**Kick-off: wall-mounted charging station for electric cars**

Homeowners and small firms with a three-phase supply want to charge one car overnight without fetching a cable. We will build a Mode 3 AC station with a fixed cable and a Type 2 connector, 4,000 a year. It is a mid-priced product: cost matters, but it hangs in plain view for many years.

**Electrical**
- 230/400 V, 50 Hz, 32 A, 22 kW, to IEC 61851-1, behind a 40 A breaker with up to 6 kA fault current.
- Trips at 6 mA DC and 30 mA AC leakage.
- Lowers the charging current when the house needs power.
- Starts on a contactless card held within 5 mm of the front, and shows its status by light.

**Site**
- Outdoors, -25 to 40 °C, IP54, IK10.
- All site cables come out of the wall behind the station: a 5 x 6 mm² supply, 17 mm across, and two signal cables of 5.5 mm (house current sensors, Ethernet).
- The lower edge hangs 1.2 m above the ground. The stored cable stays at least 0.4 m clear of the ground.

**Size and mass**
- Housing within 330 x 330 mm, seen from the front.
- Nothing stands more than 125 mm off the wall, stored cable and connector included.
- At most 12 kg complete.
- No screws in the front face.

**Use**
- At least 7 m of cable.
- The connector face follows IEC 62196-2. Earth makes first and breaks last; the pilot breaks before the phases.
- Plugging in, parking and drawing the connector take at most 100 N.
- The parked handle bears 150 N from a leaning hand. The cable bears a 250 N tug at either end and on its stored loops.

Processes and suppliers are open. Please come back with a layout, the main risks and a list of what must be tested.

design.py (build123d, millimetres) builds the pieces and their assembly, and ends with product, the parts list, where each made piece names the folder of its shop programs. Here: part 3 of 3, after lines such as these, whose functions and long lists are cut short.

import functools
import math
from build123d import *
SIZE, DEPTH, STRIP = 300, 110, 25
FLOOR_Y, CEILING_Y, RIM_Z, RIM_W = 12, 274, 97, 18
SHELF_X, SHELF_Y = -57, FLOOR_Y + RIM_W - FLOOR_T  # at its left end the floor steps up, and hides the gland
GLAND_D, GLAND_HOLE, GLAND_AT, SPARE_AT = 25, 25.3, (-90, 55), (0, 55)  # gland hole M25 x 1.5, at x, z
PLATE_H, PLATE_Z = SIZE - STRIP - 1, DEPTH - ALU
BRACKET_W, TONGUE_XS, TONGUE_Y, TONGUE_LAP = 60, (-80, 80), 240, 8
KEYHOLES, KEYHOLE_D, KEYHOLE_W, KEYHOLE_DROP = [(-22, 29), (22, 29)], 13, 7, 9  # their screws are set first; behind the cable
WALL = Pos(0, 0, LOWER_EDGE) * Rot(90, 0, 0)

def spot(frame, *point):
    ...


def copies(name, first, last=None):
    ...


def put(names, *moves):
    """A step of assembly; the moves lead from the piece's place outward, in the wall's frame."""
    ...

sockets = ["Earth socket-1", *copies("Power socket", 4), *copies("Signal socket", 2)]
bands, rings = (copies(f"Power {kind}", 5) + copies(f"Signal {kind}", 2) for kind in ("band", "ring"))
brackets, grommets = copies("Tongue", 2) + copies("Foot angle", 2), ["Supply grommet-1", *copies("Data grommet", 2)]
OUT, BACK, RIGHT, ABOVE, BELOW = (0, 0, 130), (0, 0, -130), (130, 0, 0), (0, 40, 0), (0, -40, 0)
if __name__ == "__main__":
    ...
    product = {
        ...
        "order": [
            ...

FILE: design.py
            {"group": "hanger", "steps": [put("Hanger-1"), put("Saddle-1", RIGHT)]},
            put(copies("Wall screw", 5, 6), OUT), put("@hanger", (0, KEYHOLE_DROP, 0), OUT), put("Hanger screw-1", (0, 0, 180)),
            *({"group": socket, "steps": [put(socket), put(band, (-30, 0, 0)), put(ring, (30, 0, 0))]} for socket, band, ring in zip(sockets, bands, rings)),
            {"group": "connector", "steps": [  # the boot is threaded on the cable, and the sockets are crimped to it, before they go in
                put("Nose-1"), *(put("@" + socket, RIGHT) for socket in sockets),
                put("Retainer-1", RIGHT), put(copies("Short screw", 3), RIGHT), put("Coding resistor-1", RIGHT),
                put("Rear shell-1", BACK), put("Boot-1", OUT), put("Cable clamp-1", OUT), put(copies("Clamp screw", 2), OUT),
                put("Front shell-1", OUT), put(copies("Shell screw", 5), BACK)]},
            put("@connector", RIGHT),
            {"put": ["Charging cable-1"], "in_place": "wound"},  # it is crimped, clamped and wired at the works, and only coiled here
            put("Anchor clamp-1", OUT), put(copies("Anchor screw", 2), OUT),
            {"group": "cover", "steps": [put("Inner cover-1"), put(copies("Cover sleeve", 8), OUT), put("Diffuser-1", OUT), put(["Antenna-1", "Gasket-1"], BACK),
                                         put("Light board-1", BACK), put(copies("Short screw", 4, 7), BACK), put("Lead clip-1", BACK), put("Clip screw-1", BACK)]},
            put("@cover", OUT), put(copies("Cover washer", 8), OUT), put(copies("Cover screw", 8), OUT),
            {"group": "front", "steps": [put("Front plate-1"), put(brackets, BACK)]},
            put("@front", (0, -TONGUE_LAP - 1, 0), OUT) | {"turn": {"at": spot(WALL, 0, SIZE - STRIP, PLATE_Z), "axis": [1, 0, 0], "angle": -3}},
            put(copies("Plate washer", 2), BELOW), put(copies("Plate screw", 2), BELOW)],
        "show": [{"light": True, "seconds": 1}, {"move": {"draw": 40}, "seconds": 2}, {"light": True, "seconds": 1}, {"move": {"draw": 0}, "seconds": 2}],
        "carries": [{"on": ["Saddle-1"], "newtons": 50}],
        "stands": False,
        "mounted": ["Hood-1", "Hanger-1", *copies("Wall screw", 6), "Hanger screw-1"],
        "spec": {"volts": 400, "amps": 32, "hz": 50, "ka": 6, "watts_lost": 22, "ip": "IP54", "grams": 10300,
                 "loads": [{"on": "Front shell-1", "newtons": 150}, {"on": "Saddle-1", "newtons": 250},  # a hand on the handle, a tug at the coil
                           {"on": "Anchor clamp-1", "newtons": 250}],  # and at the unwound cable
                 "mates": [["Nose-1", "type 2 female"], ["Holster-1", "type 2 male"], ["Rail-1", "DIN rail"], ["Contactor-1", "DIN foot"],  # the holster has no pins
                           *(["Floor-1", "gland hole M25", spot(WALL, x, y, z), [0, 0, -1]] for (x, z), y in ((GLAND_AT, SHELF_Y), (SPARE_AT, FLOOR_Y)))],
                 "swap": {"pull": [1, 0, 0], "grip": "Front shell-1", "live": False, "tools": False}},
    }
